We supply parts to the pool trade from our own lines, and our dealers now want a complete cleaner from us.
It is a tracked suction pool cleaner for home pools: it crawls over floor and walls on the pool pump's suction and sends the dirt up the hose.

1. Volume is 15,000 a year for several years. Dedicated tooling is acceptable; standard parts may be bought in.
2. It sells in the middle of the market. Cost matters, but not at the price of returns in the first seasons.
3. The pump's suction is the only supply: 95 L/min in normal use, up to 115 L/min, with up to 0.3 bar across the cleaner. No electricity goes into the water.
4. It fits the 38 mm (1½ in) male end of sectional pool hose, and must not wind the hose up.
5. It works unattended at 4 m/min or more. It reverses by itself within 4 m of straight run, and leaves on a new heading.
6. It climbs from floor to wall through coves of 300 mm radius and more, and stays on the wall.
7. It doesn't wedge itself on ladders or in corners.
8. Leaves, twigs, sand and hard pieces up to 8 mm go through it.
9. If one track is held fast at full flow, nothing breaks before somebody comes.
10. The owner opens the water outlet by hand, without tools, with 100 N at most. It must not open when the cleaner is lifted by its hose.
11. People will lift it by whatever they can grip. Allow a jerk of twice its weight on any such part.
12. It weighs no more than 2.5 kg drained, and fits a carton of 380 × 380 × 360 mm inside.
13. It lives outdoors in strong sun and in chlorinated or salted pool water, down to 3 m.

# The design

**What the brief comes down to**

1. *Four load cases.* By their volumes, the pieces add up to 2.41 kg.
 - Wall: I estimate 6 N of weight in water, and allow 10 N of hose drag.
 - Jam: one track takes the whole stalled turbine at 115 L/min.
 - Lift: 2 × 2.41 kg × 9.81 = 47 N, taken as 48 N on a brush roller.
 - Suction: 0.3 bar on the chamber walls.

**Power from the water**

2. *A turbine, not a beating flap.* A flap valve gives pulses, needs ratchets to drive tracks, and has a seat that closes on debris. A turbine turns steadily, so it can drive the tracks and time the steering too.

3. *The inlet sets the torque.* It is 20 × 19 mm. At 95 L/min the jet runs at 4.2 m/s and strikes the vanes at a mean radius of 32 mm: 1.58 kg/s × (4.2 − 1.0) m/s × 0.032 m = 0.16 N m at 300 rpm, or 5 W. A 25 × 25 mm inlet would slow the jet to 2.5 m/s and halve the torque.

4. *Nothing closes on debris.* The rotor is 86 mm across in a round chamber of 103 mm. Its six TPU vanes lean on rigid ribs under the jet and fold back from a lump. The ribs end at radius 30, which leaves 21 mm to the round wall, more than the inlet lets in, and 17 mm under the flat roof beside the outlet.

5. *19 to 1 to the tracks.* A 14-tooth pinion drives 38 teeth, and a 15-tooth pinion drives a 105-tooth ring inside the track gear. That gives 300 / 19 × 305 mm = 4.8 m/min. The two track gears share 0.16 × 19 = 3.0 N m before losses; the wall case needs 16 N × 0.049 m = 0.8 N m.

**Reversing without a clutch**

6. *The whole leg rocks.* A dog clutch on each side would have to slide on its shaft in sandy water, where it can seize. Instead, each track leg rocks 3.5° on an 8 mm shaft. Its ring moves 4.8 mm from a forward pinion to a backward one, with about 1 mm of neutral between.

7. *A cam holds the leg both ways.* On the floor each leg carries half of the 18 N of suction and 6 N of weight. All on its rear wheel, that turns it toward backward gear with 12 N × 69 mm = 0.8 N m. A 10 N spring at 34 mm holds only 0.34 N m, so a cam with a spring return would lose its gear. Here the cam turns between two TPU rollers on the leg, and the spring only helps.

8. *The heading changes by itself.* Six steps of 14 to 38 give 400 to 1, or 80 s a turn. Each cam has lobes of 182.5° and 177.5°, one for each roller. The left leg takes them the other way round, and its cam stands two teeth apart. It therefore follows the right leg by 16.4° into backward gear and by 21.4° out of it, so the two turns are unequal.

**Grip on floor and wall**

9. *Tracks that drive the brushes.* Four driven wheels would need a gear train to each. The track carries the drive to both brush wheels, with 83 lugs inside it, so the drive doesn't depend on tension. The fin tips run about 16% faster than the track, and so they scrub.

10. *A skirt round the inlet.* It encloses 60 cm². At an estimated 3 kPa that is 18 N toward the wall. With a friction of 0.5 this holds 9 N: the 6 N of weight and 3 N of hose drag, not the full 10 N that I allow. The suction bears on a rigid sole, not on the skirt.

**Ladders, corners and the hose**

11. *A free-turning ring.* It is 336 mm across and reaches at least 24 mm past the corners of the tracks, so it meets a ladder first and rolls along it. Its ten soft chambers flood and drain.

12. *A swivel and a bellows.* A flanged tube turns on a stainless washer under a snap collar. The bellows above bends with the hose, and its 37.2 mm socket stretches over the 38 mm hose end. There are no cables.

**What a jam does**

13. *The drive pins are the hard point.* Stalled, the turbine gives 0.32 N m. This puts 0.32 × 38/14 / 0.006 m = 145 N on the ring's teeth, or 154 N with the pressure angle. The 5 mm pin carries it 21.5 mm out: 154 × 21.5 / 12.3 mm³ = 270 MPa. That calls for cold-drawn 316, not annealed. Each pin sits 15 mm deep in a webbed boss. One tooth of the 15-tooth pinion alone sees about 84 MPa, more than acetal bears, but well below the 205 of annealed 316. The four pinions therefore have stainless teeth round an acetal bore, which costs more.

**Making**

- ASA for the body, legs, covers and ring spider, because it stands sun. Injection moulded, mostly 2.5 mm walls and 0.6° draft.
- Acetal for gears, wheels, rotor and swivel, because it runs wet without grease. Injection moulded. The rotor is moulded over its shaft, and each drive gear over the foot of its stainless pinion; slides form the guide groove in the track gears and brush wheels.
- TPU for tracks, brush fins, vanes, skirt, cam rollers, ring chambers and bellows. Injection moulded. The bellows is blown off its core, which stretches its narrowest fold by 49%.
- 316 stainless: shafts turned, the drive gears' pinions hobbed from drilled bar, drive pins, roller pins and brush axles cold-formed from wire, with rolled knurls, journal sleeves sawn from tube, swivel washer stamped.
- The leg springs are coiled from 304.
- Bought: 626 bearings with acetal races, 5 × 35 pins, clips, washers, and 18 screws of one size.

**Assembly and service**

1. Press the drive pins and bearings into the open housing halves. Put in the rotor with its vanes and close with four screws.
2. Push the pivot shaft through. Set the hood on from above, hook the skirt on from below, and glue the badge on.
3. On each side, stack pins, gears and cam, with the cam's mark at its post. Screw the gearbox case on.
4. Add the leg plate with its rollers, then the spring and the track gear.
5. Build the leg body aside with its axles and brushes. Slide it on and clip it. Stretch the track on and screw the cover on.
6. Lay in washer and tube, snap the collar on, drop the finished ring on the tube, and push the bellows on.

To clear a blockage, pull the collar off. To change a track, stretch it off sideways; the cover has the leg's own outline and can stay on.

**Check against the brief**

The model that follows doesn't yet have the changes called for under coves and walls, jam, lifting by the ring, and sun and water. All hold up its release.

- Volume: every moulding has its own tool. The float cups are the most, 20 × 15,000 = 300,000 a year; the cavities for that have to be worked out. Cost: not costed. Returns in the first seasons: not shown; tracks, vanes, gears and sleeves have to be run in sandy water for a season's hours.
- Supply: there are no electrics; the pressure that 115 L/min takes is to be tested. The chamber's side wall sees 0.75 × 0.03 MPa × 51.5² / 2.5² = 10 MPa at 0.3 bar, against about 40 for ASA. The bellows under suction is to be tested.
- Hose: fits by size; the swivel's drag is to be tested.
- Speed: 4.8 m/min by calculation. It rests on the turbine reaching 300 rpm: to be tested.
- Reversal within 4 m: met. Both tracks stay in the same gear for 161° of cam: 179 rotor turns / 19 × 305 mm = 2.9 m, whatever the flow. New heading: the two turns differ by 5° of cam, or 1.1 s, which gives 2 × 80 mm/s × 1.1 s / 160 mm = 1.1 rad a cycle without slip; to be tested.
- Coves and walls: not met as drawn. In a 300 mm cove the skirt stands 9 to 13 mm off the surface, so most of the hold is lost until the cleaner is through. On the wall, hose drag above 3 N can make the tracks slip. The skirt must have flaps along its sides too, all long enough to touch the surface in both places, and hold 40 N, or 6.7 kPa on 60 cm². Against slipping, 16 N / 0.5 = 32 N would do; but the hose pulls 230 mm off the wall and the weight about 90 mm, so it takes (10 × 230 + 6 × 90) / 72 = 39 N to keep the upper wheels on. Whether the flaps hold that much, whether 8 mm pieces still pass, and whether the cam's rollers bear the 23 N × 69 mm = 1.6 N m that this can put on a leg, is to be tested.
- Ladders and corners: to be tested.
- 8 mm pieces: to be tested. The tightest place is under the skirt's front edge: 9.4 mm with the body leaning forward, and 8.2 with a flap folded under it. The inlet would take more, but the low belly doesn't. If pieces catch there, the slits must run 1 mm higher, up to the skirt's frame.
- Jam: to be tested. Nothing slips to protect the drive. The pinions' stainless teeth bear it, at 84 MPa against 205. One acetal tooth of the ring alone sees about 145 N × 0.8 mm / 2.1 mm³ = 55 MPa, near its limit unless a second one shares the load. The ring needs coarser or wider teeth, because a jam can last a day. The tooth pressure also pushes the leg out of gear with 53 N × 68 mm = 3.6 N m. Whether the ring, the pins' ASA bosses and the cam's rollers stand these loads for a day is to be tested.
- Opening: about 90 N calculated for the snap as drawn, against 48 N when lifted by the hose. The turned lock called for under lifting by the ring must also open by hand with 100 N at most. Both this and the bellows' grip on the tube are to be tested.
- Lifting by a roller: the axle holds. Gripped at mid-length, it puts 32 N on the axle's end, 56 mm out: 85 MPa. Gripped at its inner end, it puts about 53 N there: 140 MPa, still below the 205 of annealed 316. The axle's ASA boss then sees 48 N × 85 mm / 157 mm³ = 26 MPa at its root. The leg's wall round it isn't shown: it has to be worked out before release, and its pads thickened if it falls short.
- Lifting by the ring: not met as drawn, because of the collar. The spokes are 12 mm deep, so one alone sees 48 N × 116 mm / 163 mm³ = 34 MPa. At 7.4 mm deep it would see 48 N × 116 mm / 62 mm³ = 90 MPa, more than ASA bears unless the chambers spread the load to the next spokes. The bellows' grip on the tube must hold the hub down. Hung from the ring, the cleaner tilts and levers at the collar with about 48 N × 65 mm = 3.1 N m, but the snap lets go at 90 N × 26 mm = 2.3 N m: the collar must lock with a turn, past a catch, instead. The lugs that bear this, and a catch that a hand can still turn past, have to be worked out. The hood's ledge, the side covers and the tracks, other likely grips, are to be tested too.
- Carton: met, 336 × 336 × 321 mm in 380 × 380 × 360. Mass: 2.41 kg by volume, only 0.09 kg under the limit, to be weighed drained.
- Sun and water: to be tested. Strong chlorine attacks acetal, so the test has to settle its grade. 304 springs pit sooner than 316 in salted pools, so they must change to 316. The cam still shifts the leg without its spring. Depth of 3 m: met; nothing is sealed, so every hollow floods.

design.py (build123d, millimetres) builds the pieces and their assembly, and ends with product, the parts list, where each made piece names the folder of its shop programs. Its other words: bodies: what moves as one, the first standing still; joins: how the copies of a body hold; joints: a tree, each at 0 in the pose drawn; stops: copies that meet at the end of a range; couples: gears, screws, belts and cables; followers: pushed along until they touch; rolls: how it runs on the floor; springs: their two ends; order: each copy with the way it comes from, and how far; show: about six seconds of the product at work; along: threaded on before the wire is fixed; yearly: how many are made in a year; spec: the ratings, loads, sizes and flows of such a product; drives: what moves each axis; tolerances: datums, sizes and fits that matter, by piece. Part 1 of 2:

FILE: design.py
"""Tracked suction pool cleaner: a water turbine drives two rocking track legs, which two slow cams reverse in turn.

Most pieces are drawn as seen from the right side: X is travel, Y is height above the floor, Z is the distance out from the middle plane.
"""
import math

from build123d import *


WALL, RIB, DRAFT = 2.5, 1.6, 0.6
PLAY, PRESS = 0.25, 0.08  # moulded running and press fits, on the diameter

# Legs and tracks
AXLES = [(72, 30), (-72, 30)]
APEX = (-11, 114)
PIVOT = (-3, 36)  # low, so that the swing leaves 1 mm of neutral between the gears
SWING = 3.5  # of a leg, from forward to backward gear
LEAN = SWING / 2  # of the body, in forward gear
WHEEL_R, TRACK_GEAR_R = 25.3, 47.3
TRACK_IN, TRACK_OUT, BELT, STRETCH = 64.5, 95, 2.7, 0.8  # the track is 5 mm short; stretched on, its treads run at a radius of 30.5
TRACK_MID = (TRACK_IN + TRACK_OUT) / 2
TREADS, TREAD_H, TREAD_TOP, TREAD_FOOT = 53, 2.5, 5, 6.5
GUIDE_W, GUIDE_H, GUIDE_ANGLE, GUIDE_PLAY = 5, 1.8, 20, 0.3  # rib inside the track, in a groove of each wheel
GUIDE_GROOVE = (TRACK_MID - GUIDE_W / 2 - GUIDE_PLAY, TRACK_MID + GUIDE_W / 2 + GUIDE_PLAY)
LUGS, LUG_H, LUG_TOP, LUG_FOOT, LUG_W = 83, 1.6, 2.3, 3.2, 4.7  # driving teeth beside the rib, at a pitch of 6.93
WHEEL_FLUTES, TRACK_GEAR_FLUTES, FLUTE_DEPTH, FLUTE_FLOOR, FLUTE_MOUTH = 24, 44, 2, 2.9, 4.1  # for the lugs
RIM_IN, RIM_OUT = 65, 87.2
LEG_IN, LEG_OUT, LEG_RIB = 88, 90.5, 77
PLATE_IN, PLATE_OUT = 60, 63  # inner leg plate
JOURNAL_D, JOURNAL_BORE, JOURNAL_L = 14, 12, 22.5  # stainless sleeves that the wheels and track gears run on
JOURNAL_STOP = 0.8  # shoulder in each wheel's bore, which keeps the sleeve on its boss
STUB_PILOT, STUB_END = 8, 93.5
SOCKET_D, SOCKET_END = 12.6, 91.5
AXLE_BOSS_D, AXLE_BOSS_IN, AXLE_BOSS_OUT = 11.5, 65, 96.5
AXLE_PAD = (9, 17, 42, 2)  # radius at the axle and at its far end, length, height
LOBE_R, CROWN_R, NECK_R, NECK_ANGLES, SOLE_R = 21.3, 45, 25, (48, 133), 650

# Side cover
COVER_SCREWS = [(45, 45), (-45, 45)]
FLANGE_OUT = LEG_OUT + WALL
ARCH, ARCH_R = (0, -36), 55
BULGE = (-3, 72)
PANEL_LOBE_R, PANEL_CROWN_R, PANEL_HOLLOWS = 13, 35, (260, 170, 570)
BULGE_ROWS = [(92.6, 1, 1.6), (94.6, 1, -0.2), (96.2, 1, -2.6), (97.6, 0.84, 2.2), (99.4, 0.55, 13.5), (101.6, 0.27, 21.5),
              (104.4, 0.08, 22.5), (106.8, 0, 17), (108.1, 0, 9), (108.5, 0, 2)]  # height, share of the panel's outline, plus radius
AXLE_SLOT, AXLE_SLOT_TILT = (15, 12.4), 29
DIMPLE_D, DIMPLE_FLOOR, MOUTH_BLEND = 13, 99.6, 0.9

# Brush rollers
FINS, FIN_R, FIN_TIP, FIN_ROOT = 20, 30, 1.3, 1.8  # stretched on, the fins reach 30.7 and sweep the floor faster than the track runs
SLEEVE_R, SLEEVE_IN, SLEEVE_OUT = 19, 1.8, 63.8  # the stretched tracks draw the two halves together, to about 2 mm at the fins
CORE_R, CORE_IN, SLEEVE_GRIP = 17, SLEEVE_IN + 0.3, 0.8
HUB_IN, HUB_LAND = 5.6, 15
AXLE_D, AXLE_IN, AXLE_OUT, AXLE_GROOVE, AXLE_KNURL = 6, 2.5, 94, 4.6, (87, 93)

# Body
DRUM, DRUM_R = (-8, 88), 76
ROLLER_ROOM = 34.3  # for the fins, through the leg's swing and with the track's pull on the axles
BODY_OUTLINE = [(61.3, 71, 7), (*DRUM, DRUM_R), (-77.3, 71, 7), (*AXLES[1], -ROLLER_ROOM), (-27, 20, 10), (27, 20, 10), (*AXLES[0], -ROLLER_ROOM)]
SEAM, LAP, BAND, CASE_OUT = 42, 45, 46, 59
CASE_IN = CASE_OUT - WALL
LEDGE, LEDGE_R, LEDGE_HALF, LEDGE_FOOT, LEDGE_ARCH = (69.5, 71), 13, 62.5, 63, 1.5
HOOD_FOOT = 71  # at the rear
LEDGE_ROOM = 31.7  # under the ledge's ends, round the front axle at the top of its swing
WELL_R, WELL_DEPTH = 29, 5.5
BADGE_ANGLE, BADGE_T = 22.5, 1.2
BADGE_OUTLINE = [(19, 15.5, 7.6), (-19, 15.5, 7.6), (0, -13.7, 7.6)]
BANNER, BANNER_Y = (46, 15), 1.9
CASE_SCREWS = [(48, 118), (-64, 118), (54, 77), (-25, 28)]
FLUSH_HOLES = [(50.5, 109), (-66.5, 109), (0, 22)]

# Turbine housing
CHAMBER_HALF = 21
DECK = CHAMBER_HALF + WALL
HOUSING_GAP, SKIRT_END, BELLY_TOP = 2.8, 47, 82
ROOF, ROOF_DRAFT = 150.5, 3
TURBINE, CHAMBER_R, ROTOR_R, ROTOR_HALF, ROTOR_DRUM_R = (-6, 100), 51.5, 43, 20, 21
CHAMBER_TOP, CHAMBER_CORNER = 143.5, 4  # centre height and radius of the corners under the roof
VANES, VANE_T, VANE_ROOT_R, VANE_BEAD, VANE_SWEEP = 6, 2.4, 18, 4.4, 12
BACKING_R, BACKING_T = 30, 2.2
# The inlet, 20 x 19 and narrowest at its mouth, lays the whole jet on the vanes, between radii 22 and 42.
# 95 L/min make 4.2 m/s: 1.58 kg/s x (4.2 - 1.0) m/s x 32 mm = 0.16 N m at 300 rpm, before the gain of the cupped tips.
JET_R, JET_W, JET_ANGLE, INLET_HALF, INLET_TAPER = 32, 20, 81, 9.5, 0.3
HOUSING_SCREWS = [(-49, 138.5), (44, 129.4), (-24, 44), (56, 95)]
DRAINS = [(-22, 18), (29.2, 19.5)]
BEARING_D, BEARING_W = 19, 6  # 626, acetal races and stainless balls, run wet
BEARING_IN = CHAMBER_HALF - BEARING_W - 0.15
ROTOR_SHAFT_D, ROTOR_SHAFT_HALF, SHAFT_END_D, FLAT, KEY_HALF = 6, 56, 5.9, 0.5, 8  # the bearings pass freely over the ends
PIVOT_D, PIVOT_HALF, PIVOT_GROOVE = 8, 96, 93.3

APRON_X, APRON_HALF, APRON_GAP, APRON_TOP, APRON_T, CURTAIN_T = 38.4, 41.7, 2.5, 12.6, 1.5, 1.2  # the stretched tracks lift it to 3 mm
APRON_WINDOW, APRON_TIE, APRON_LIP, FLAPS = (30, 22), 4, 52, 6
SOLE_X, SOLE_Y, SOLE_T, HOOK = 35, 14, 2.6, 2.4  # the housing's rigid sole bears the suction

# Screws, pins and clips
SCREW_D, SCREW_L, PILOT_D, CLEAR_D, HEAD_ROOM, BOSS_D = 3.5, 13, 2.6, 3.9, 7.6, 7.5
CASE_SEAT = 55.5
PIN_D, PIN_L, PIN_BOSS_D = 5, 35, 9
DRIVE_PIN_L, DRIVE_BOSS_D, DRIVE_WEB_TOP = 40, 10, 48  # the overhung pins bear the stalled turbine when a track jams
PIN_FLOOR, DRIVE_PIN_FLOOR, PIVOT_SEAT, PILOT_FLOOR = 22.5, 34.3, 48.5, 44.5
AXLE_CLIP, PIVOT_CLIP, CLIP_T = (5, 11), (6, 12), 0.7  # DIN 6799: groove, outside

# Gears
MODULE, PINION_Z, WHEEL_Z, SHIFT, BACKLASH = 1, 14, 38, 0.3, 0.16
RING_MODULE, OUTPUT_Z, RING_Z = 0.8, 15, 105  # 19 to 1 from the rotor: 4.8 m/min at 300 rpm
MESH = MODULE * (PINION_Z + WHEEL_Z) / 2
IDLER_MESH = 14.55  # two shifted pinions
RING_MESH = RING_MODULE * (RING_Z - OUTPUT_Z) / 2 + 0.1  # set deep: the play of the bearings opens it again under load
STACK_START, STACK_STEP, STACK_FACE, STAGES = 25.6, 3.6, 2.8, 6
DRIVE_LEVEL, DRIVE_FACE, END_PLAY = 49.5, 6, 0.3
RING_IN, RING_OUT, OUTPUT_END = 67, 75, 74.4
DRIVE_HUB_D, DRIVE_LINING_D = 19, 8  # acetal round the foot of each stainless drive pinion, and inside it
PINION_IN, PINION_FACE = 25, 5.5  # 2.3 short of the third reduction wheel
BACKWARD_ANGLE = 215

# Steering. Each cam turns once in 80 s between two rollers on its leg, and so moves and holds the leg both ways.
# It has a long and a short lobe, one for each roller; the left leg takes them the other way round. The left track thus
# follows the right one into backward gear after 16.4 degrees, and out of it after 21.4: unequal turns, a new heading each cycle.
CAM_AXIS, CAM_LOW, CAM_HIGH = (-7, 134), 14.6, 21.6
CAM_TIMING, CAM_LAG, CAM_SET = 5, 2 * 360 / WHEEL_Z, 71
CAM_HOLLOW, CAM_NOSE = (9, 15), (1, 16.5)  # each flank's blends: radius, and angle from half lift
CAM_FACE, LOBE_STEP, LOBE_END = 4, 51.6, 56
CAM_HUB_END = 54.5  # the seat of the cam's pin reaches in between the lobes
INDEX_R, INDEX_ANGLE, MARK_R = 23, 38, 9  # the post that each cam's mark is set to
ROLLER_D, ROLLER_W, ROLLER_SQUEEZE = 10, 4, 0.6  # the squeeze takes up the play of roller and cam, and keeps the leg on its stop
ROLLER_LEVELS = (50, 52)  # on the long and the short lobe; the pins' heads pass over the cam's wheel
FOLLOWER_PIN_D, FOLLOWER_PIN_L, FOLLOWER_HEAD, FOLLOWER_LAND = 4, 11, (6.5, 1), 2.8
LAY_BOSS_D = 7.4
STOP_PEG, STOP_D = (-7.5, 147), 6
SPRING_AT, SPRING_Z, SPRING_D, SPRING_WIRE, SPRING_FITTED, SPRING_FREE, SPRING_COILS = (31, 50), 68.5, 8, 0.8, 20, 28, 8  # 10 N

# Swivel, ring and bellows: heights above the floor
OUTLET_R, SPIGOT_R, SPIGOT_FOOT, SPIGOT_TOP, SNAP_AT, BARB = 17, 23.5, 157.5, 169, 167.2, 0.6
FINGER_X, FINGER_W, FINGER_T, FINGER_SLOT = 11.5, 9, 1.2, 1  # four spring fingers in the spigot
COLLAR_R, COLLAR_FOOT, COLLAR_RIBS = 26, SPIGOT_FOOT, 72
WASHER_D, WASHER_BORE, WASHER_T = 46, 35, 0.8
TUBE_FOOT = SPIGOT_TOP + WASHER_T
COLLAR_TOP = TUBE_FOOT + 2 * WALL + END_PLAY
TUBE_R, TUBE_TOP, CUFF_GRIP = 20, 229, 0.5  # taper for the bellows' lower cuff
RING_R, RING_LEVEL, FLOAT_R, FLOAT_WALL, SPOKES, RING_TURN = 146, 188.5, 22, 1.4, 10, 1.5
SPOKE_T, SPOKE_H, PEG_D, PEG_L, RING_HUB_TOP = 2, 12, 7, 9, 208.5
PEG_NECK, PEG_BARB, VENT_D = 5, 0.7, 5
SPOKE_RIB, SPOKE_RIB_Y, GUSSET = 2.4, 4.6, 9
CUFF_FOOT, CUFF_END, TOP_CUFF_R, TOP_CUFF_FOOT, BELLOWS_TOP, BELLOWS_WALL = 209, 230.5, 23.3, 294.5, 320, 1.4
FOLDS, FOLD_FIRST, FOLD_PITCH, FOLD_TIPS, FOLD_ROOTS, ROOT_W = 7, 233.2, 9.8, (24.8, 27), (15.4, 16.4), 2.8
FOLD_CORE_R = 20.8  # inside the folds' tips, so that the narrowest root strips off the core
HOSE_SOCKET_L, HOSE_SOCKET_D = 23, 37.2  # taper socket, which stretches over the 38 mm (1 1/2 in) male end of sectional pool hose
CUFF_RIBS, TOP_CUFF_RIBS, CUFF_RIB_H = (213.6, 218.4, 223.2), (305.8, 311, 316.2), 2


def slope(run, degrees=DRAFT):
    return abs(run) * math.tan(math.radians(degrees))


def polar(at, radius, degrees):
    return (at[0] + radius * math.cos(math.radians(degrees)), at[1] + radius * math.sin(math.radians(degrees)))


def bearing_of(a, b):
    return math.degrees(math.atan2(b[1] - a[1], b[0] - a[0]))


def swung(point, degrees):
    """A point turned about the leg pivot."""
    return polar(PIVOT, math.dist(PIVOT, point), bearing_of(PIVOT, point) + degrees)


def meeting(a, from_a, b, from_b):
    """The point at these distances from a and b, on the left of the line from a to b."""
    span = math.dist(a, b)
    return polar(a, from_a, bearing_of(a, b) + math.degrees(math.acos((from_a**2 + span**2 - from_b**2) / (2 * from_a * span))))


def hollow(a, b, radius):
    """The hollow of an outline between its round corners a and b."""
    return (*meeting(b[:2], b[2] + radius + 0.01, a[:2], a[2] + radius + 0.01), -radius)


def meshed(at, teeth, turn, other, other_teeth):
    """How far a gear at other is turned to mesh with the gear at at."""
    line = bearing_of(at, other)
    return line + 180 + 180 / other_teeth - (turn - line) * teeth / other_teeth


def nearest_tooth(turn, teeth, wanted):
    return turn + round((wanted - turn) * teeth / 360) * 360 / teeth


# Gear centres on the body; the two followers on the leg
RING_FORWARD, RING_BACKWARD = swung(APEX, LEAN), swung(APEX, -LEAN)
FORWARD = meeting(RING_FORWARD, RING_MESH, TURBINE, MESH)
BACKWARD = polar(RING_BACKWARD, RING_MESH, BACKWARD_ANGLE)
IDLER = meeting(TURBINE, IDLER_MESH, BACKWARD, MESH)
LAY_AXIS = meeting(TURBINE, MESH, CAM_AXIS, MESH)
YOKE = 2 * (CAM_HIGH + ROLLER_D / 2 - ROLLER_SQUEEZE - math.dist(PIVOT, CAM_AXIS) * math.sin(math.radians(LEAN)))
FOLLOWERS = [polar(CAM_AXIS, YOKE / 2, bearing_of(PIVOT, CAM_AXIS) + turn) for turn in (-90, 90)]  # front, rear
STACK = [(CAM_AXIS if k % 2 else LAY_AXIS, STACK_START + k * STACK_STEP) for k in range(STAGES)]
TRACK_PATH = [(*AXLES[0], WHEEL_R - STRETCH), (*APEX, TRACK_GEAR_R - STRETCH), (*AXLES[1], WHEEL_R - STRETCH)]
CHAMBER = [(*TURBINE, CHAMBER_R), *[(TURBINE[0] + way * math.sqrt((CHAMBER_R - CHAMBER_CORNER + 0.1)**2 - (CHAMBER_TOP - TURBINE[1])**2), CHAMBER_TOP, CHAMBER_CORNER) for way in (1, -1)]]
LOBES = [(*at, LOBE_R) for at in AXLES]
NECKS = [(*polar(at, LOBE_R + NECK_R + 0.1, angle), -NECK_R) for at, angle in zip(AXLES, NECK_ANGLES)]
LEG_OUTLINE = [LOBES[0], NECKS[0], (*APEX, CROWN_R), NECKS[1], LOBES[1], hollow(LOBES[1], LOBES[0], SOLE_R)]
PANEL_CORNERS = [(*AXLES[0], PANEL_LOBE_R), (*APEX, PANEL_CROWN_R), (*AXLES[1], PANEL_LOBE_R)]
PANEL = [c for k, r in enumerate(PANEL_HOLLOWS) for c in (PANEL_CORNERS[k], hollow(PANEL_CORNERS[k], PANEL_CORNERS[(k + 1) % 3], r))]
PINION_L = (DRIVE_LEVEL + DRIVE_FACE + 0.5 - PINION_IN) / 2


def outline(circles, grow=0.0, z=0.0):
    """The face inside a band laid anticlockwise round circles (x, y, r); a negative r is a hollow."""
    circles = [(x, y, r + grow) for x, y, r in circles]
    normals = [bearing_of(a, b) - math.degrees(math.acos((a[2] - b[2]) / math.dist(a[:2], b[:2]))) for a, b in zip(circles, circles[1:] + circles[:1])]
    edges = []
    for k, here in enumerate(circles):
        start, end, after = normals[k - 1], normals[k], circles[(k + 1) % len(circles)]
        sweep = (end - start) % 360 if here[2] > 0 else -((start - end) % 360)
        edges.append(Edge.make_three_point_arc(*[(*polar(here, here[2], start + sweep * f), z) for f in (0, 0.5, 1)]))
        edges.append(Edge.make_line((*polar(here, here[2], end), z), (*polar(after, after[2], end), z)))
    return Face(Wire(edges))


def drafted(circles, wide_z, narrow_z, grow=0.0, mode=Mode.ADD, draft=DRAFT):
    """An outline drawn from wide_z to narrow_z with draft."""
    loft([outline(circles, grow, wide_z), outline(circles, grow - slope(wide_z - narrow_z, draft), narrow_z)], ruled=True, mode=mode)


def posts(places, d, tip_z, root_z, mode=Mode.ADD, draft=DRAFT):
    """Round bosses, or cored holes, d across at tip_z and wider toward root_z."""
    tip, root, height = d / 2, d / 2 + slope(tip_z - root_z, draft), abs(tip_z - root_z)
    with Locations(*[(x, y, (tip_z + root_z) / 2) for x, y in places]):
        if not draft:
            Cylinder(tip, height, mode=mode)
        else:
            Cone(*((tip, root) if tip_z < root_z else (root, tip)), height, mode=mode)


def holes(places, d, floor_z, mouth_z, draft=0.0, lead=0.0):
    """Cored holes, with a lead-in chamfer at the mouth."""
    posts(places, d, floor_z, mouth_z, Mode.SUBTRACT, draft)
    if lead:
        posts(places, d + 2 * slope(floor_z - mouth_z, draft) - 0.2, mouth_z - math.copysign(lead + 0.1, mouth_z - floor_z), mouth_z, Mode.SUBTRACT, 45)


def web(a, b, root_z, tip_z, thick=RIB):
    """A rib from a to b, thick at its tip."""
    drafted([(*a, thick / 2), (*b, thick / 2)], root_z, tip_z, slope(root_z - tip_z))


def turned(points, axis=Axis.Z, angle=360, mode=Mode.ADD):
    """A section (radius, height) revolved about the axis."""
    corners = [(r, 0, h) if axis == Axis.Z else (r, h, 0) for r, h in points]
    revolve(Face(Wire.make_polygon(corners)), axis, angle, mode=mode)


def teeth(count, module, shift, z=0.0, inset=0.0, tip=1.0, root=1.25, backlash=BACKLASH):
    """The outline of a 20 degree involute gear with a tooth on +X."""
    angle = math.radians(20)
    pitch = module * count / 2
    base, outer, inner = pitch * math.cos(angle), pitch + module * (tip + shift) - inset, pitch - module * (root - shift) - inset
    thick = module * (math.pi / 2 + 2 * shift * math.tan(angle)) - backlash / 2 - 2 * inset / math.cos(angle)
    involute = lambda a: math.tan(a) - a
    half = lambda r: math.degrees(thick / (2 * pitch) + involute(angle) - involute(math.acos(min(base / r, 1))))
    foot = base if pitch - module * (root - shift) < base else inner
    radii = [foot, foot + 0.4 * (outer - foot), outer]
    edges = []
    for k in range(count):
        at = lambda r, way, k=k: (*polar((0, 0), r, 360 * k / count + way * half(r)), z)
        if foot > inner:
            edges += [Edge.make_line(at(inner, way), at(foot, way)) for way in (-1, 1)]
        edges += [Edge.make_three_point_arc(*[at(r, way) for r in radii]) for way in (-1, 1)]
        edges += [Edge.make_line(at(outer, -1), at(outer, 1)), Edge.make_line(at(inner, 1), at(inner, -1, k + 1))]
    return Face(Wire(edges))


def keyed_bore(z0, z1):
    """The bore for the rotor shaft and its flat, cored from both ends."""
    def section(z, play):
        r, flat = (SHAFT_END_D + play) / 2, (SHAFT_END_D + play) / 2 - FLAT
        corner = math.sqrt(r**2 - flat**2)
        return Face(Wire([Edge.make_three_point_arc((flat, corner, z), (-r, 0, z), (flat, -corner, z)), Edge.make_line((flat, -corner, z), (flat, corner, z))]))

    wide = 0.04 + slope(z1 - z0)
    loft([section(z0, wide), section((z0 + z1) / 2, 0.04), section(z1, wide)], ruled=True, mode=Mode.SUBTRACT)


def edges_at(part, z):
    return part.edges().filter_by(lambda e: abs(e.bounding_box().min.Z - z) < 1e-3 and abs(e.bounding_box().max.Z - z) < 1e-3)


def handed(left):
    if left:
        mirror(about=Plane.XY, mode=Mode.REPLACE)


def roof_plane():
    return Plane((0, ROOF, 0), z_dir=(0, 1, slope(1, ROOF_DRAFT)))


def inlet(start, ends, inset=0.0, taper=0.0):
    """The corners of a length of the inlet, each 1 round. Its ends are measured along the jet, back from the rotor's axis."""
    at = lambda across, along: (*polar(polar(TURBINE, JET_R + across, JET_ANGLE - 90), -along, JET_ANGLE), 1)
    half = JET_W / 2 - 1 - inset
    return [at(taper - half, start + 3), at(half - taper, start), at(half, ends[1]), at(-half, ends[0])]


def journal_boss(places, tip_z, root_z):
    """A drafted boss with a land at its root and three straight ribs, on which a journal sleeve is pressed."""
    inward, r = math.copysign(1, root_z - tip_z), JOURNAL_BORE / 2
    section = lambda z, half: Face(Wire.make_polygon([(r - 1, -half - 0.3, z), (r, -half, z), (r, half, z), (r - 1, half + 0.3, z)]))
    posts(places, JOURNAL_BORE - 0.8, tip_z, root_z)
    posts(places, JOURNAL_BORE + PRESS / 2, root_z - 2.8 * inward, root_z)
    rib = loft([section(tip_z + inward, 0.05), section(root_z, 0.3)], ruled=True, mode=Mode.PRIVATE)
    with Locations(*places):
        with PolarLocations(0, 3, 90):
            add(rib)


def make_housing(left):
    """Half of the turbine chamber, with the inner wall and the pin bosses of one gearbox"""
    parting = CHAMBER_HALF + WALL / 2
    pin_top = DRIVE_LEVEL - END_PLAY
    with BuildPart() as part:
        # chamber wall and belly
        drafted([CHAMBER[0], *[(x, y + 0.6, r) for x, y, r in CHAMBER[1:]]], parting, 0, WALL + 0.2)
        drafted(inlet(90, (40, 20)), parting, 0, WALL + 0.2)
        with BuildPart(mode=Mode.PRIVATE) as belly:
            drafted(BODY_OUTLINE, parting, 0, -HOUSING_GAP)
            drafted(BODY_OUTLINE, 0, CHAMBER_HALF, -HOUSING_GAP - 2, Mode.SUBTRACT)
            drafted([(-100, BELLY_TOP + 5, 5), (100, BELLY_TOP + 5, 5), (0, 400, 5)], 0, CHAMBER_HALF, mode=Mode.SUBTRACT)
        split(bisect_by=Plane.XZ.offset(-SOLE_Y), keep=Keep.BOTTOM)
        add(belly.part)
        drafted(CHAMBER, 0, CHAMBER_HALF, 0.2, Mode.SUBTRACT)
        # gearbox skirt
        drafted(BODY_OUTLINE, parting, SKIRT_END, -HOUSING_GAP)
        drafted(BODY_OUTLINE, SKIRT_END, DECK, -HOUSING_GAP - 1.9, Mode.SUBTRACT)
        split(bisect_by=roof_plane(), keep=Keep.BOTTOM)
        # sole, and the inlet through it, cored out from behind
        for end in (0, APRON_HALF):
            web((-SOLE_X, SOLE_Y), (SOLE_X, SOLE_Y), parting, end, SOLE_T)
        drafted(inlet(86, (40, 20), taper=INLET_TAPER), 0, INLET_HALF, 0.1, Mode.SUBTRACT)
        *corners, last = inlet(77, (50.4, 37.4), 0.1)
        drafted([*corners, (*TURBINE, -CHAMBER_R - WALL), last], DECK, INLET_HALF + WALL, mode=Mode.SUBTRACT, draft=1)
        # outlet, with the spring fingers that the swivel collar snaps over
        upright, finger_root, bead = Axis((0, 0, 0), (0, -1, 0)), SPIGOT_FOOT + 0.6, SPIGOT_R + BARB + 0.1
        turned([(OUTLET_R, ROOF - 2), (OUTLET_R + WALL, ROOF - 2), (OUTLET_R + WALL, SPIGOT_FOOT - 2.8), (COLLAR_R, SPIGOT_FOOT - 2.2), (COLLAR_R, SPIGOT_FOOT - 0.2),
                (SPIGOT_R, SPIGOT_FOOT), (SPIGOT_R, SPIGOT_TOP - 1), (SPIGOT_R - 0.3, SPIGOT_TOP),
                (SPIGOT_R - WALL, SPIGOT_TOP), (SPIGOT_R - WALL, finger_root), (OUTLET_R, SPIGOT_FOOT - 0.6)], upright, 180)
        finger_places = [(way * FINGER_X, finger_root, 0) for way in (1, -1)]
        with Locations(*finger_places):
            Box(FINGER_W + 2 * FINGER_SLOT, 20, COLLAR_R, align=(Align.CENTER, Align.MIN, Align.MIN), mode=Mode.SUBTRACT)
        for place in finger_places:
            with BuildPart():
                turned([(SPIGOT_R - FINGER_T, finger_root), (SPIGOT_R, finger_root), (SPIGOT_R, SNAP_AT - 0.37), (bead, SNAP_AT), (bead, SNAP_AT + 0.4),
                        (SPIGOT_R - 0.3, SPIGOT_TOP - 0.2), (SPIGOT_R - FINGER_T, SPIGOT_TOP - 0.2)], upright, 180)
                with Locations(place):
                    Box(FINGER_W, 20, COLLAR_R, align=(Align.CENTER, Align.MIN, Align.MIN), mode=Mode.INTERSECT)
        turned([(0, ROOF - 4), (OUTLET_R, ROOF - 4), (OUTLET_R, ROOF + 1), (0, ROOF + 1)], Axis.Y, mode=Mode.SUBTRACT)
        # bearing seat; the shaft leaves through a close land, which keeps the suction and its sand out of the gearbox
        posts([TURBINE], BEARING_D + 4, CHAMBER_HALF - BEARING_W, CHAMBER_HALF)
        posts([TURBINE], 9.6, PINION_IN - END_PLAY, DECK)
        holes([TURBINE], BEARING_D - PRESS, CHAMBER_HALF, CHAMBER_HALF - BEARING_W, lead=0.4)
        holes([TURBINE], 12, CHAMBER_HALF + 0.6, CHAMBER_HALF)
        holes([TURBINE], ROTOR_SHAFT_D + PLAY, PINION_IN, CHAMBER_HALF + 0.6, lead=0.3)
        # bosses for the pins, the pivot shaft and the case, tied by webs
        posts([FORWARD, BACKWARD], DRIVE_BOSS_D, pin_top, DECK)
        posts([IDLER], PIN_BOSS_D, pin_top, DECK)
        for at, level in STACK[:2]:
            posts([at], PIN_BOSS_D, level - 0.1, DECK)
        posts([PIVOT], PIVOT_D + 4.6, CASE_IN - 0.5, DECK)
        posts(CASE_SCREWS, BOSS_D, CASE_SEAT - WALL, DECK)
        posts([polar(CAM_AXIS, INDEX_R, INDEX_ANGLE - left * CAM_LAG)], 3, SKIRT_END, DECK)
        for a, b in [(FORWARD, PIVOT), (BACKWARD, PIVOT), (FORWARD, CASE_SCREWS[0]), (BACKWARD, CASE_SCREWS[1]), (FORWARD, CASE_SCREWS[2]),
                     (BACKWARD, polar(AXLES[1], ROLLER_ROOM + HOUSING_GAP + 1.4, bearing_of(AXLES[1], BACKWARD)))]:
            web(a, b, DECK, DRIVE_WEB_TOP, 1.3)
        holes([FORWARD, BACKWARD], PIN_D - PRESS, DRIVE_PIN_FLOOR, pin_top, lead=0.4)
        holes([FORWARD, BACKWARD], PIN_D, DRIVE_PIN_FLOOR - 2, CHAMBER_HALF, draft=DRAFT)
        holes([IDLER], PIN_D + 0.05, PIN_FLOOR, pin_top, draft=DRAFT)
        for at, level in STACK[:2]:
            holes([at], PIN_D + 0.05, PIN_FLOOR, level - 0.1, DRAFT, 0.4)
        holes([PIVOT], PIVOT_D + 0.08, PIVOT_SEAT, CASE_IN - 0.5, DRAFT, 0.4)
        holes([PIVOT], PIVOT_D + 0.4, PIVOT_SEAT, CHAMBER_HALF, DRAFT, 0.8)
        holes(CASE_SCREWS, PILOT_D, PILOT_FLOOR, CASE_SEAT - WALL, DRAFT)
        holes(CASE_SCREWS, 3.6, PILOT_FLOOR, CHAMBER_HALF, draft=DRAFT)
        # the screws that close the chamber go in from the right
        if left:
            posts(HOUSING_SCREWS, BOSS_D, -1.5, CHAMBER_HALF)
            for at in HOUSING_SCREWS[:3]:
                web(at, polar(TURBINE, CHAMBER_R + BOSS_D / 2 + 0.6, bearing_of(TURBINE, at)), CHAMBER_HALF, 0, BOSS_D - 0.4)
            holes(HOUSING_SCREWS, PILOT_D, 8, -1.5, DRAFT)
            holes(HOUSING_SCREWS, 4.2, 8, DECK, draft=DRAFT)
        else:
            posts(HOUSING_SCREWS, HEAD_ROOM + 3.4, 0, CHAMBER_HALF)
            holes(HOUSING_SCREWS, HEAD_ROOM, 1.5 + WALL, DECK, draft=DRAFT)
            holes(HOUSING_SCREWS, BOSS_D + PLAY, 1.5, 0, lead=0.3)
            holes(HOUSING_SCREWS, CLEAR_D, 1.5, 1.5 + WALL)
        holes(DRAINS, 4, CHAMBER_HALF, DECK)
        handed(left)
    return part.part


def make_housing_right():
    return make_housing(False)


def make_housing_left():
    return make_housing(True)


def make_suction_skirt():
    """A soft curtain whose slit flaps fold over nuts and twigs. It is an open frame that hooks on the housing's sole, and its lips lie inside the gearbox cases"""
    under, wall, catch = APRON_TOP - APRON_T, APRON_X - APRON_T, SOLE_Y + SOLE_T / 2 + 0.3
    half = [(wall, APRON_TOP), (wall, catch), (wall - HOOK, catch), (wall - HOOK, catch + 0.7), (wall, catch + 2.2), (APRON_X, catch + 2.2), (APRON_X, APRON_GAP)]
    with BuildPart() as part:
        with BuildSketch():
            Polygon(*[(-x, y) for x, y in half], *half[::-1], align=None)
        extrude(amount=APRON_HALF, both=True)
        with Locations((0, under, 0)):
            Box(2 * (APRON_X - CURTAIN_T), under, 2 * (APRON_HALF - CURTAIN_T), align=(Align.CENTER, Align.MAX, Align.CENTER), mode=Mode.SUBTRACT)
            Box(APRON_LIP, APRON_T, 2 * LAP - 0.4, align=(Align.CENTER, Align.MIN, Align.CENTER))
        with BuildSketch(Plane.XZ):
            with GridLocations(APRON_WINDOW[0] + APRON_TIE, APRON_WINDOW[1] + APRON_TIE, 2, 3):
                RectangleRounded(*APRON_WINDOW, 2)
        extrude(amount=-APRON_TOP, mode=Mode.SUBTRACT)
        with BuildSketch(Plane.XZ):
            with GridLocations(0, (2 * (APRON_HALF - CURTAIN_T) - 2) / FLAPS, 1, FLAPS + 1):
                Rectangle(2 * APRON_X, 1)
        extrude(amount=1 - under, mode=Mode.SUBTRACT)
    return part.part


def pocket(way, root_z, turn=0.0):
    """The seat of one end of the leg spring (way -1 below, 1 above), open toward the leg body"""
    x, y, tip_z = SPRING_AT[0], SPRING_AT[1] + SPRING_FITTED / 2, SPRING_Z + 3.5
    side, end = SPRING_D / 2 + 1.4, SPRING_FITTED / 2 + 1 + slope(SPRING_Z - tip_z)
    at = lambda dx, dy: swung((x + dx, y + way * dy), turn)
    web(at(-side, end), at(side, end), root_z, tip_z, 2)
    for dx in (-side, side):
        web(at(dx, end), at(dx, 5), root_z, tip_z, 1.8)
    web(at(0, end), at(0, 5), root_z, SPRING_Z - SPRING_D / 2 - 0.4)


def make_gearbox_case(left):
    pad, lay_pad = DRIVE_LEVEL + DRIVE_FACE + END_PLAY, STACK[-2][1] + 2 * STACK_STEP + 0.1
    with BuildPart() as part:
        loft([outline(BODY_OUTLINE, -0.4, BAND), outline(BODY_OUTLINE, -2.2, CASE_OUT)], ruled=True)
        fillet(edges_at(part, CASE_OUT), 3.5)
        drafted(BODY_OUTLINE, SEAM + 0.2, BAND, 0.4, draft=2)
        with BuildPart(mode=Mode.SUBTRACT) as room:
            loft([outline(BODY_OUTLINE, -2.5, LAP), outline(BODY_OUTLINE, -4.3, CASE_IN)], ruled=True)
            fillet(edges_at(room, CASE_IN), 1.5)
        drafted(BODY_OUTLINE, SEAM, LAP + 0.3, -1, Mode.SUBTRACT)
        # screw bosses, each with a pilot for its post
        posts(CASE_SCREWS, HEAD_ROOM + 3.2, CASE_SEAT - WALL - 1.5, CASE_IN)
        holes(CASE_SCREWS, HEAD_ROOM, CASE_SEAT, CASE_OUT, draft=2, lead=0.6)
        holes(CASE_SCREWS, BOSS_D + PLAY, CASE_SEAT - WALL, CASE_SEAT - WALL - 1.5, lead=0.3)
        holes(CASE_SCREWS, CLEAR_D, CASE_SEAT - WALL, CASE_SEAT)
        holes(FLUSH_HOLES, 6, CASE_IN - 0.5, CASE_OUT, draft=1, lead=1)
        # pin seats, thrust pads and windows
        posts([LAY_AXIS], LAY_BOSS_D, lay_pad, CASE_IN)
        posts([IDLER], PIN_BOSS_D, pad, CASE_IN)
        posts([CAM_AXIS], PIN_BOSS_D, CAM_HUB_END + END_PLAY, CASE_IN)
        posts([FORWARD, BACKWARD], 33, pad, CASE_IN)
        posts([PIVOT], 14, PLATE_IN - 0.6, CASE_OUT)
        holes([LAY_AXIS], PIN_D + 0.1, PIN_FLOOR + PIN_L + 0.3, lay_pad, DRAFT, 0.3)
        for at, mouth in ((IDLER, pad), (CAM_AXIS, CAM_HUB_END + END_PLAY)):
            holes([at], PIN_D + 0.1, PIN_FLOOR + PIN_L + 0.3, mouth, lead=0.3)
        holes([FORWARD, BACKWARD], 15.6, CASE_OUT, pad, draft=1)
        holes([PIVOT], PIVOT_D + 0.6, PLATE_IN, CASE_IN, draft=1)
        for at in FOLLOWERS:
            drafted([(*swung(at, way * LEAN), ROLLER_D / 2 + 0.8) for way in (1, -1)], CASE_IN, CASE_OUT, mode=Mode.SUBTRACT)
        # stop peg and spring seat
        posts([STOP_PEG], STOP_D, PLATE_OUT, CASE_OUT, draft=0)
        posts([STOP_PEG], STOP_D - 1.4, PLATE_OUT + 0.7, PLATE_OUT, draft=45)
        holes([STOP_PEG], 2.6, PLATE_OUT - 1.5, CASE_IN)
        pocket(-1, CASE_OUT, LEAN)
        handed(left)
    return part.part


def make_gearbox_case_right():
    return make_gearbox_case(False)


def make_gearbox_case_left():
    return make_gearbox_case(True)


def ledge_outline(grow=0.0):
    return [(*LEDGE, LEDGE_R + grow), (40, LEDGE[1], LEDGE_R + grow), (40, 40, LEDGE_R + grow), (LEDGE[0] + 0.6, 40, LEDGE_R + grow)]


def under_hood(reach=100):
    """What lies under the hood's level rear foot and the arched lip of its ledge, and the room of the front fins."""
    half = LEDGE_HALF + 1
    with BuildPart(mode=Mode.PRIVATE) as under:
        with BuildSketch(Plane.YZ):
            with BuildLine():
                ThreePointArc((LEDGE_FOOT, -half), (LEDGE_FOOT + LEDGE_ARCH, 0), (LEDGE_FOOT, half))
                Polyline((LEDGE_FOOT, half), (LEDGE_FOOT, reach), (-reach, reach), (-reach, -reach), (LEDGE_FOOT, -reach), (LEDGE_FOOT, -half))
            make_face()
        extrude(amount=reach)
        with Locations((0, HOOD_FOOT, 0)):
            Box(reach, reach + HOOD_FOOT, 2 * reach, align=(Align.MAX, Align.MAX, Align.CENTER))
        with Locations(swung(AXLES[0], LEAN)):
            Cylinder(LEDGE_ROOM, 2 * reach)
    return under.part


def make_hood():
    ledge_top, front = LEDGE[1] + LEDGE_R, DRUM[0] + DRUM_R
    with BuildPart() as part:
        with BuildSketch() as skin:
            add(outline(BODY_OUTLINE))
            add(outline(ledge_outline()))
            fillet(skin.vertices().sort_by_distance((front, ledge_top, 0))[0], 1.2)
        extrude(amount=SEAM - 0.5, both=True)
        # lips that the gearbox cases hold down
        for way in (1, -1):
            loft([outline(BODY_OUTLINE, grow, way * z) for grow, z in ((0, SEAM - 0.5), (-1.3, SEAM), (-1.3, LAP - 0.5), (-WALL - 0.2, LAP))], ruled=True)
        # the ledge runs on past the gearbox cases
        with BuildPart():
            extrude(outline(ledge_outline(), 0, -LEDGE_HALF), 2 * LEDGE_HALF, dir=(0, 0, 1))
            with BuildSketch(Plane.YZ):
                Polygon((LEDGE_FOOT, -LEDGE_HALF), (ledge_top + 1, 0.4 - LEDGE_HALF), (ledge_top + 1, LEDGE_HALF - 0.4), (LEDGE_FOOT, LEDGE_HALF), align=None)
            extrude(amount=100, mode=Mode.INTERSECT)
            with BuildSketch():
                Polygon((0, 0), (front + 2.2, 0), (front + 0.6, ledge_top + 1), (0, ledge_top + 1), align=None)
            extrude(amount=LEDGE_HALF, both=True, mode=Mode.SUBTRACT)
        # hollow, and open below; the ledge has closed ends
        extrude(outline(BODY_OUTLINE, -WALL), LEDGE_HALF, dir=(0, 0, 1), both=True, mode=Mode.SUBTRACT)
        with BuildPart(mode=Mode.SUBTRACT):
            extrude(outline(ledge_outline(-WALL)), LEDGE_HALF, dir=(0, 0, 1), both=True)
            with BuildSketch(Plane.YZ):
                Polygon((LEDGE_FOOT - 1, 2 - LEDGE_HALF), (ledge_top, 2.4 - LEDGE_HALF), (ledge_top, LEDGE_HALF - 2.4), (LEDGE_FOOT - 1, LEDGE_HALF - 2), align=None)
            extrude(amount=100, mode=Mode.INTERSECT)
        add(under_hood(), mode=Mode.SUBTRACT)
        # well for the swivel
        with BuildPart():
            with Locations(DRUM):
                Cylinder(DRUM_R - 1, 2 * SEAM)
                Cylinder(DRUM_R - WELL_DEPTH, 2 * SEAM, mode=Mode.SUBTRACT)
            turned([(0, 140), (WELL_R + 1.6, 140), (WELL_R + 2.6, 170), (0, 170)], Axis.Y, mode=Mode.INTERSECT)
        turned([(0, 140), (WELL_R - 0.5, 140), (WELL_R + 0.5, 170), (0, 170)], Axis.Y, mode=Mode.SUBTRACT)
        on_skin = lambda p: abs(math.dist((p.X, p.Y), DRUM) - DRUM_R) < 0.01 and math.hypot(p.X, p.Z) < WELL_R + 1
        fillet(part.edges().filter_by(lambda e: on_skin(e @ 0.3) and on_skin(e @ 0.7)), 1.8)
    return part.part


def make_badge():
    """A shield, curved to the hood."""
    def shell(height):
        with Locations(Location((0, 0, -DRUM_R), (0, 90, 0))):
            Cylinder(DRUM_R + height, 80, mode=Mode.INTERSECT)

    with BuildPart() as part:
        with BuildSketch(Plane.XY.offset(-8)):
            add(outline(BADGE_OUTLINE))
            add(outline(BADGE_OUTLINE, -2), mode=Mode.SUBTRACT)
            with Locations((0, BANNER_Y)):
                RectangleRounded(*BANNER, 0.8)
        extrude(amount=12)
        shell(BADGE_T + 0.5)
        with BuildPart():
            extrude(outline(BADGE_OUTLINE, -1, -8), 12, dir=(0, 0, 1))
            shell(BADGE_T)
        with Locations(Location((0, 0, -DRUM_R), (0, 90, 0))):
            Cylinder(DRUM_R, 80, mode=Mode.SUBTRACT)
    return part.part


def make_rotor():
    """A hollow drum, moulded over its shaft, with a keyhole and a backing rib for each vane"""
    roots = [polar((0, 0), VANE_ROOT_R, 360 * k / VANES) for k in range(VANES)]
    rib = (VANE_T + BACKING_T) / 2 + slope(ROTOR_HALF)
    with BuildPart() as part:
        turned([(0, 0), (ROTOR_DRUM_R + 0.25, 0), (ROTOR_DRUM_R, ROTOR_HALF), (ROTOR_DRUM_R - 2, ROTOR_HALF), (ROTOR_DRUM_R - 2.25, WALL / 2),
                (5.5, WALL / 2), (4.9, BEARING_IN), (0, BEARING_IN)])
        posts(roots, VANE_BEAD + 3.6, ROTOR_HALF, 0)
        for k, root in enumerate(roots):
            beside = lambda r, across: polar(polar((0, 0), r, 360 * k / VANES), across, 360 * k / VANES + 90)
            web(beside(ROTOR_DRUM_R - 1, rib), beside(BACKING_R - BACKING_T / 2, rib), 0, ROTOR_HALF, BACKING_T)
            drafted([(*root, VANE_T / 2 + 0.15), (*beside(ROTOR_DRUM_R + 1.5, 0), VANE_T / 2 + 0.15)], ROTOR_HALF, 0, mode=Mode.SUBTRACT)
        holes(roots, VANE_BEAD - 0.2, 0, ROTOR_HALF, DRAFT)
        mirror(about=Plane.XY)
        add(make_rotor_shaft(), mode=Mode.SUBTRACT)
    return part.part


def make_rotor_vane():
    """Soft: the jet presses it against its backing rib, and it folds back from a nut or twig with under 5 N at its tip"""
    with BuildPart() as part:
        with BuildSketch():
            with BuildLine():
                blade = Line((VANE_ROOT_R, 0), (BACKING_R, 0))
                TangentArc((BACKING_R, 0), polar((0, 0), ROTOR_R - VANE_T / 2, -VANE_SWEEP), tangent=blade % 1)
                offset(amount=VANE_T / 2)
            make_face()
            with Locations((VANE_ROOT_R, 0)):
                Circle(VANE_BEAD / 2)
        extrude(amount=ROTOR_HALF, both=True)
    return part.part


def shaft(d, z0, z1, grooves=(), groove_d=0):
    """A stainless shaft with chamfered ends and grooves for DIN 6799 clips"""
    steps = [p for z in grooves for p in ((d / 2, z), (groove_d / 2, z), (groove_d / 2, z + CLIP_T + 0.05), (d / 2, z + CLIP_T + 0.05))]
    turned([(0, z0), (d / 2 - 0.5, z0), (d / 2, z0 + 0.5), *steps, (d / 2, z1 - 0.5), (d / 2 - 0.5, z1), (0, z1)])


def make_rotor_shaft():
    """Round in its bearings; one flat keys the rotor, and one at each end the pinions"""
    r, end = ROTOR_SHAFT_D / 2, SHAFT_END_D / 2
    with BuildPart() as part:
        turned([(0, 0), (r, 0), (r, PINION_IN), (end, PINION_IN), (end, ROTOR_SHAFT_HALF - 0.5), (end - 0.5, ROTOR_SHAFT_HALF), (0, ROTOR_SHAFT_HALF)])
        for start, length in ((0, KEY_HALF), (PINION_IN, ROTOR_SHAFT_HALF - PINION_IN)):
            with Locations((end - FLAT, 0, start)):
                Box(ROTOR_SHAFT_D, ROTOR_SHAFT_D, length, align=(Align.MIN, Align.CENTER, Align.MIN), mode=Mode.SUBTRACT)
        mirror(about=Plane.XY)
    return part.part


def make_pivot_shaft():
    with BuildPart() as part:
        shaft(PIVOT_D, -PIVOT_HALF, PIVOT_HALF, (-PIVOT_GROOVE - CLIP_T - 0.05, PIVOT_GROOVE), PIVOT_CLIP[0])
    return part.part


def make_brush_axle():
    with BuildPart() as part:
        shaft(AXLE_D, AXLE_IN, AXLE_OUT, (AXLE_GROOVE,), AXLE_CLIP[0])
    return part.part


def pin_bore(length, waist=0.5):
    """A running fit on a gear pin; a long one is cored from both ends, and is closest at its waist."""
    if length < 8:
        holes([(0, 0)], PIN_D + 0.2, 0, length)
    else:
        for end in (0, length):
            holes([(0, 0)], PIN_D + 0.14, waist * length, end, DRAFT)


def make_turbine_pinion():
    """Two stand hub to hub on each end of the rotor shaft"""
    taper = slope(PINION_FACE)
    with BuildPart() as part:
        loft([teeth(PINION_Z, MODULE, SHIFT, 0, -taper / 3), teeth(PINION_Z, MODULE, SHIFT, PINION_FACE, 2 * taper / 3)], ruled=True)
        posts([(0, 0)], 10, PINION_L, PINION_FACE, draft=1)
        keyed_bore(0, PINION_L)
    return part.part


def make_reversing_gear():
    """Turns the backward gear against the forward one"""
    with BuildPart() as part:
        extrude(teeth(PINION_Z, MODULE, SHIFT), DRIVE_FACE, dir=(0, 0, 1))
        pin_bore(DRIVE_FACE)
    return part.part


def make_reduction_gear():
    """One stage of the cam's train, wheel and pinion in one"""
    length = 2 * STACK_STEP - 0.1
    with BuildPart() as part:
        extrude(teeth(WHEEL_Z, MODULE, -SHIFT), STACK_FACE, dir=(0, 0, 1))
        extrude(teeth(PINION_Z, MODULE, SHIFT, STACK_FACE), length - STACK_FACE - 0.2, dir=(0, 0, 1))
        posts([(0, 0)], PIN_BOSS_D, length, STACK_FACE, draft=0)
        pin_bore(length)
    return part.part


def make_drive_pinion():
    """Stainless teeth, which bear the stalled turbine when a track jams"""
    length = OUTPUT_END - DRIVE_LEVEL
    with BuildPart() as part:
        extrude(teeth(OUTPUT_Z, RING_MODULE, SHIFT, WALL, 0.04, root=1.4), length - WALL, dir=(0, 0, 1))
        holes([(0, 0)], DRIVE_LINING_D, WALL, length)
    return part.part


def make_drive_gear():
    """Forward or backward gear: the wheel runs in the gearbox, the long pinion in the track gear.
    It is moulded over the pinion: its hub grips the teeth at their foot, and its lining runs on the pin"""
    length = OUTPUT_END - DRIVE_LEVEL
    with BuildPart() as part:
        extrude(teeth(WHEEL_Z, MODULE, -SHIFT), DRIVE_FACE, dir=(0, 0, 1))
        holes([(0, 0)], 30, WALL, DRIVE_FACE, draft=2)
        posts([(0, 0)], DRIVE_HUB_D, DRIVE_FACE, WALL)
        posts([(0, 0)], DRIVE_LINING_D + 1, length, WALL, draft=0)
        add(make_drive_pinion(), mode=Mode.SUBTRACT)
        pin_bore(length, 0.7)
    return part.part


def lobe(span):
    """The circles of a cam lobe on -X, span degrees wide at half lift."""
    half_lift = 180 - span / 2
    foot = lambda way: (*polar((0, 0), CAM_LOW + CAM_HOLLOW[0] + 0.01, way * (half_lift - CAM_HOLLOW[1])), -CAM_HOLLOW[0])
    nose = lambda way: (*polar((0, 0), CAM_HIGH - CAM_NOSE[0] + 0.01, way * (half_lift + CAM_NOSE[1])), CAM_NOSE[0])
    return [(0, 0, CAM_LOW), foot(1), nose(1), (0, 0, CAM_HIGH), nose(-1), foot(-1)]


def make_cam_gear():
    """The last wheel of the train, with the two lobes that rock the leg"""
    step, length, hub = [z - STACK[-1][1] for z in (LOBE_STEP, LOBE_END, CAM_HUB_END)]
    long, short = lobe(180 + CAM_TIMING / 2), lobe(180 - CAM_TIMING / 2)
    with BuildPart() as part:
        extrude(teeth(WHEEL_Z, MODULE, -SHIFT), CAM_FACE, dir=(0, 0, 1))
        drafted(long, CAM_FACE, step, 0.1)
        loft([outline(short, grow, z) for grow, z in ((-0.03, step - 1), (-0.07, length - 0.6), (-0.47, length - 0.2))], ruled=True)
        drafted([(0, 0, CAM_LOW - 2.6), *[(*polar((0, 0), CAM_HIGH - 5.6, angle), 3) for angle in (118, 142, 167, 193, 218, 242)]], length, CAM_FACE + 1, mode=Mode.SUBTRACT)
        holes([(0, 0)], 2 * CAM_LOW - 6, WALL, CAM_FACE + 1, DRAFT)
        posts([(0, 0)], PIN_BOSS_D, hub, WALL)
        pin_bore(hub)
        holes([(MARK_R, 0)], 2, 0, WALL)  # timing mark
    return part.part


def roller_levels(left):
    """Of the front and the rear roller."""
    return ROLLER_LEVELS if left else ROLLER_LEVELS[::-1]

def make_leg_plate(left):
    """Carries the track gear's stub axle, the cam's two rollers, the stop slot and the upper spring seat"""
    stop, shoulder = [swung(STOP_PEG, way * LEAN) for way in (1, -1)], RIM_IN - END_PLAY
    x, y = SPRING_AT
    edge = [(*PIVOT, 10.5), (x - 3, y - 2, -10.5), (x + 5, y + 15, 3), (x + 5, y + SPRING_FITTED + 1, 3), (*FORWARD, -14),
            (*FOLLOWERS[0], 7), (*STOP_PEG, 9), (*FOLLOWERS[1], 7), (*BACKWARD, -17)]
    with BuildPart() as part:
        extrude(outline(edge, 0, PLATE_IN), PLATE_OUT - PLATE_IN, dir=(0, 0, 1))
        posts([APEX], JOURNAL_D + 5, shoulder, PLATE_OUT)
        journal_boss([APEX], shoulder + JOURNAL_L, shoulder)
        posts([APEX], JOURNAL_BORE - 1.4, LEG_IN, shoulder + JOURNAL_L)
        posts([APEX], STUB_PILOT - 0.1, STUB_END - 0.2, LEG_IN)
        holes([APEX], JOURNAL_BORE - 5.4, LEG_IN - WALL, PLATE_IN, draft=DRAFT)
        holes([APEX], JOURNAL_D - 0.5, PLATE_OUT - 0.8, PLATE_IN, draft=10)
        holes([APEX], PILOT_D, LEG_IN - WALL, STUB_END - 0.2, DRAFT)
        for at, level in zip(FOLLOWERS, roller_levels(left)):
            boss_in = level + ROLLER_W + END_PLAY
            posts([at], 8, boss_in, PLATE_IN)
            holes([at], FOLLOWER_PIN_D - PRESS, boss_in + FOLLOWER_LAND, boss_in, lead=0.3)
            holes([at], FOLLOWER_PIN_D - PRESS, boss_in + FOLLOWER_LAND, PLATE_OUT, DRAFT)
        pocket(1, PLATE_OUT)
        posts([PIVOT], SOCKET_D + 4.4, PLATE_OUT + 3, PLATE_OUT)
        posts([PIVOT], SOCKET_D + 1, PLATE_IN - 0.4, PLATE_IN)
        holes([PIVOT], SOCKET_D + 0.15, PLATE_OUT, PLATE_OUT + 3, DRAFT, 0.4)
        holes([PIVOT], PIVOT_D + PLAY, PLATE_OUT, PLATE_IN - 0.4, lead=0.4)
        with BuildSketch(Plane.XY.offset(PLATE_IN)):
            with Locations(Location((*[(a + b) / 2 for a, b in zip(*stop)], 0), bearing_of(*stop))):
                RectangleRounded(math.dist(*stop) + STOP_D + 0.06, STOP_D + 1.5, 2)
        extrude(amount=PLATE_OUT - PLATE_IN, mode=Mode.SUBTRACT)
        handed(left)
    return part.part


def make_leg_plate_right():
    return make_leg_plate(False)


def make_leg_plate_left():
    return make_leg_plate(True)


def make_follower_roller():
    """Soft, so that it presses the leg onto its stop, and yields while two teeth meet tip to tip"""
    with BuildPart() as part:
        Cylinder(ROLLER_D / 2, ROLLER_W, align=(Align.CENTER, Align.CENTER, Align.MIN))
        holes([(0, 0)], FOLLOWER_PIN_D + PLAY, 0, ROLLER_W)
    return part.part


def make_follower_pin():
    """Knurled, and pressed into the leg plate"""
    with BuildPart() as part:
        turned(follower_pin_section())
    return part.part


def follower_pin_section():
    r, (head_d, head_h) = FOLLOWER_PIN_D / 2, FOLLOWER_HEAD
    return [(0, -head_h), (head_d / 2 - 0.3, -head_h), (head_d / 2, 0.3 - head_h), (head_d / 2, 0), (r, 0), (r, FOLLOWER_PIN_L - 0.6), (r - 0.3, FOLLOWER_PIN_L), (0, FOLLOWER_PIN_L)]


def make_leg_spring():
    with BuildPart() as part:
        Cylinder(SPRING_D / 2, SPRING_FITTED, align=(Align.CENTER, Align.CENTER, Align.MIN))
        holes([(0, 0)], SPRING_D - 2 * SPRING_WIRE, 0, SPRING_FITTED)
    return part.part


def tread_of_wheel(r):
    """The running face of a wheel, from its inner to its outer edge, with the groove for the track's rib."""
    floor, inner, outer = r - GUIDE_H - 0.5, *GUIDE_GROOVE
    return [(r - slope(inner - RIM_IN), RIM_IN), (r, inner), (floor, inner), (floor, outer), (r, outer), (r - slope(RIM_OUT - outer), RIM_OUT)]


def flutes(r, count):
    """Gaps for the track's lugs, on both sides of the groove, so that a track fits either way round."""
    def section(z, grow):
        floor, mouth = FLUTE_FLOOR / 2 + grow, FLUTE_MOUTH + grow - FLUTE_FLOOR / 2
        return Face(Wire.make_polygon([(r - FLUTE_DEPTH - grow, -floor, z), (r + FLUTE_DEPTH, -mouth, z), (r + FLUTE_DEPTH, mouth, z), (r - FLUTE_DEPTH - grow, floor, z)]))

    for groove, end in zip(GUIDE_GROOVE, (RIM_IN, RIM_OUT)):
        flute = loft([section(groove, 0), section(end, slope(end - groove))], ruled=True, mode=Mode.PRIVATE)
        with PolarLocations(0, count):
            add(flute, mode=Mode.SUBTRACT)


def under_tread(r):
    """The inside of a wheel's outer half, from its edge down to the web."""
    return [(r - 3.8, RIM_OUT), (r - 4.2, RING_OUT + WALL)]


def make_track_gear():
    """A toothed pulley with a ring of inner teeth, which either drive gear may engage"""
    r, bore = TRACK_GEAR_R, JOURNAL_D / 2 + PLAY / 2
    with BuildPart() as part:
        turned([*tread_of_wheel(r), *under_tread(r), (bore + 2.4, RING_OUT + WALL), (bore + 2.2, RIM_OUT), (bore + slope(RIM_OUT - RING_OUT), RIM_OUT), (bore, RING_OUT),
                (bore + slope(RING_OUT - RIM_IN), RIM_IN), (bore + 2.3, RIM_IN), (bore + 2.5, RING_OUT), (r - 7, RING_OUT), (r - 7, RING_IN), (r - 3.7, RING_IN), (r - 3.6, RIM_IN)])
        flutes(r, TRACK_GEAR_FLUTES)
        with BuildPart(mode=Mode.SUBTRACT):
            extrude(teeth(RING_Z, RING_MODULE, SHIFT, RING_IN, tip=1.45, root=0.9, backlash=-BACKLASH), RING_OUT - RING_IN, dir=(0, 0, 1))
            holes([(0, 0)], 40, RING_IN, RING_OUT)
        for k in range(6):
            web(polar((0, 0), bore + 1.6, 60 * k), polar((0, 0), r - 4, 60 * k), RING_OUT + WALL, TRACK_MID + 2.5, 1.4)
    return part.part


def make_journal_sleeve():
    """A length of stainless tube, pressed on its boss and shut in endways by the wheel or the leg body"""
    with BuildPart() as part:
        with BuildSketch():
            Circle(JOURNAL_D / 2)
            Circle(JOURNAL_BORE / 2, mode=Mode.SUBTRACT)
        extrude(amount=JOURNAL_L)
    return part.part


def core_radius(z):
    return CORE_R + slope(z - CORE_IN)


def make_brush_wheel():
    """The wheel under the track and the core of half a roller, in one"""
    r, land, boss = WHEEL_R, AXLE_D / 2 + PLAY / 2, JOURNAL_D / 2 + PLAY / 2
    with BuildPart() as part:
        turned([*tread_of_wheel(r), *under_tread(r), (boss + 2.5, RING_OUT + WALL), (boss + 2.3, RIM_OUT), (boss + slope(RIM_OUT - AXLE_BOSS_IN), RIM_OUT), (boss, AXLE_BOSS_IN - 1),
                (boss - JOURNAL_STOP, AXLE_BOSS_IN - 1), (land + 0.3, HUB_LAND + 1), (land, HUB_LAND), (land, HUB_IN), (land + 2, HUB_IN), (land + 2.3, HUB_LAND), (boss + 2, AXLE_BOSS_IN - 1), (boss + 2.3, RING_OUT),
                (CORE_R - 1.6 - slope(RING_OUT), RING_OUT), (CORE_R - 1.6, CORE_IN), (CORE_R, CORE_IN), (core_radius(RING_OUT), RING_OUT), (r - 4, RING_OUT), (r - 3.8, RIM_IN)])
        flutes(r, WHEEL_FLUTES)
    return part.part


def make_finned_sleeve():
    with BuildPart() as part:
        with BuildSketch(Plane.XY.offset(SLEEVE_IN)):
            Circle(SLEEVE_R + 0.3)
            with PolarLocations(0, FINS):
                Polygon((SLEEVE_R - 1, -FIN_ROOT / 2), (FIN_R, -FIN_TIP / 2), (FIN_R, FIN_TIP / 2), (SLEEVE_R - 1, FIN_ROOT / 2), align=None)
        extrude(amount=SLEEVE_OUT - SLEEVE_IN)
        holes([(0, 0)], 2 * (core_radius(SLEEVE_IN) - SLEEVE_GRIP), SLEEVE_IN, SLEEVE_OUT, draft=DRAFT)
    return part.part


def along_track(count, level):
    """Even places round the track at this level above its inside, each with its Y pointing inward."""
    line = outline(TRACK_PATH, level).outer_wire()
    first = line.param_at_point((0, AXLES[0][1] - WHEEL_R + STRETCH - level, 0))
    spots = [line.location_at((first + k / count) % 1) for k in range(count)]
    return [Location(s.position, bearing_of((0, 0), tuple(s.z_axis.direction))) for s in spots]
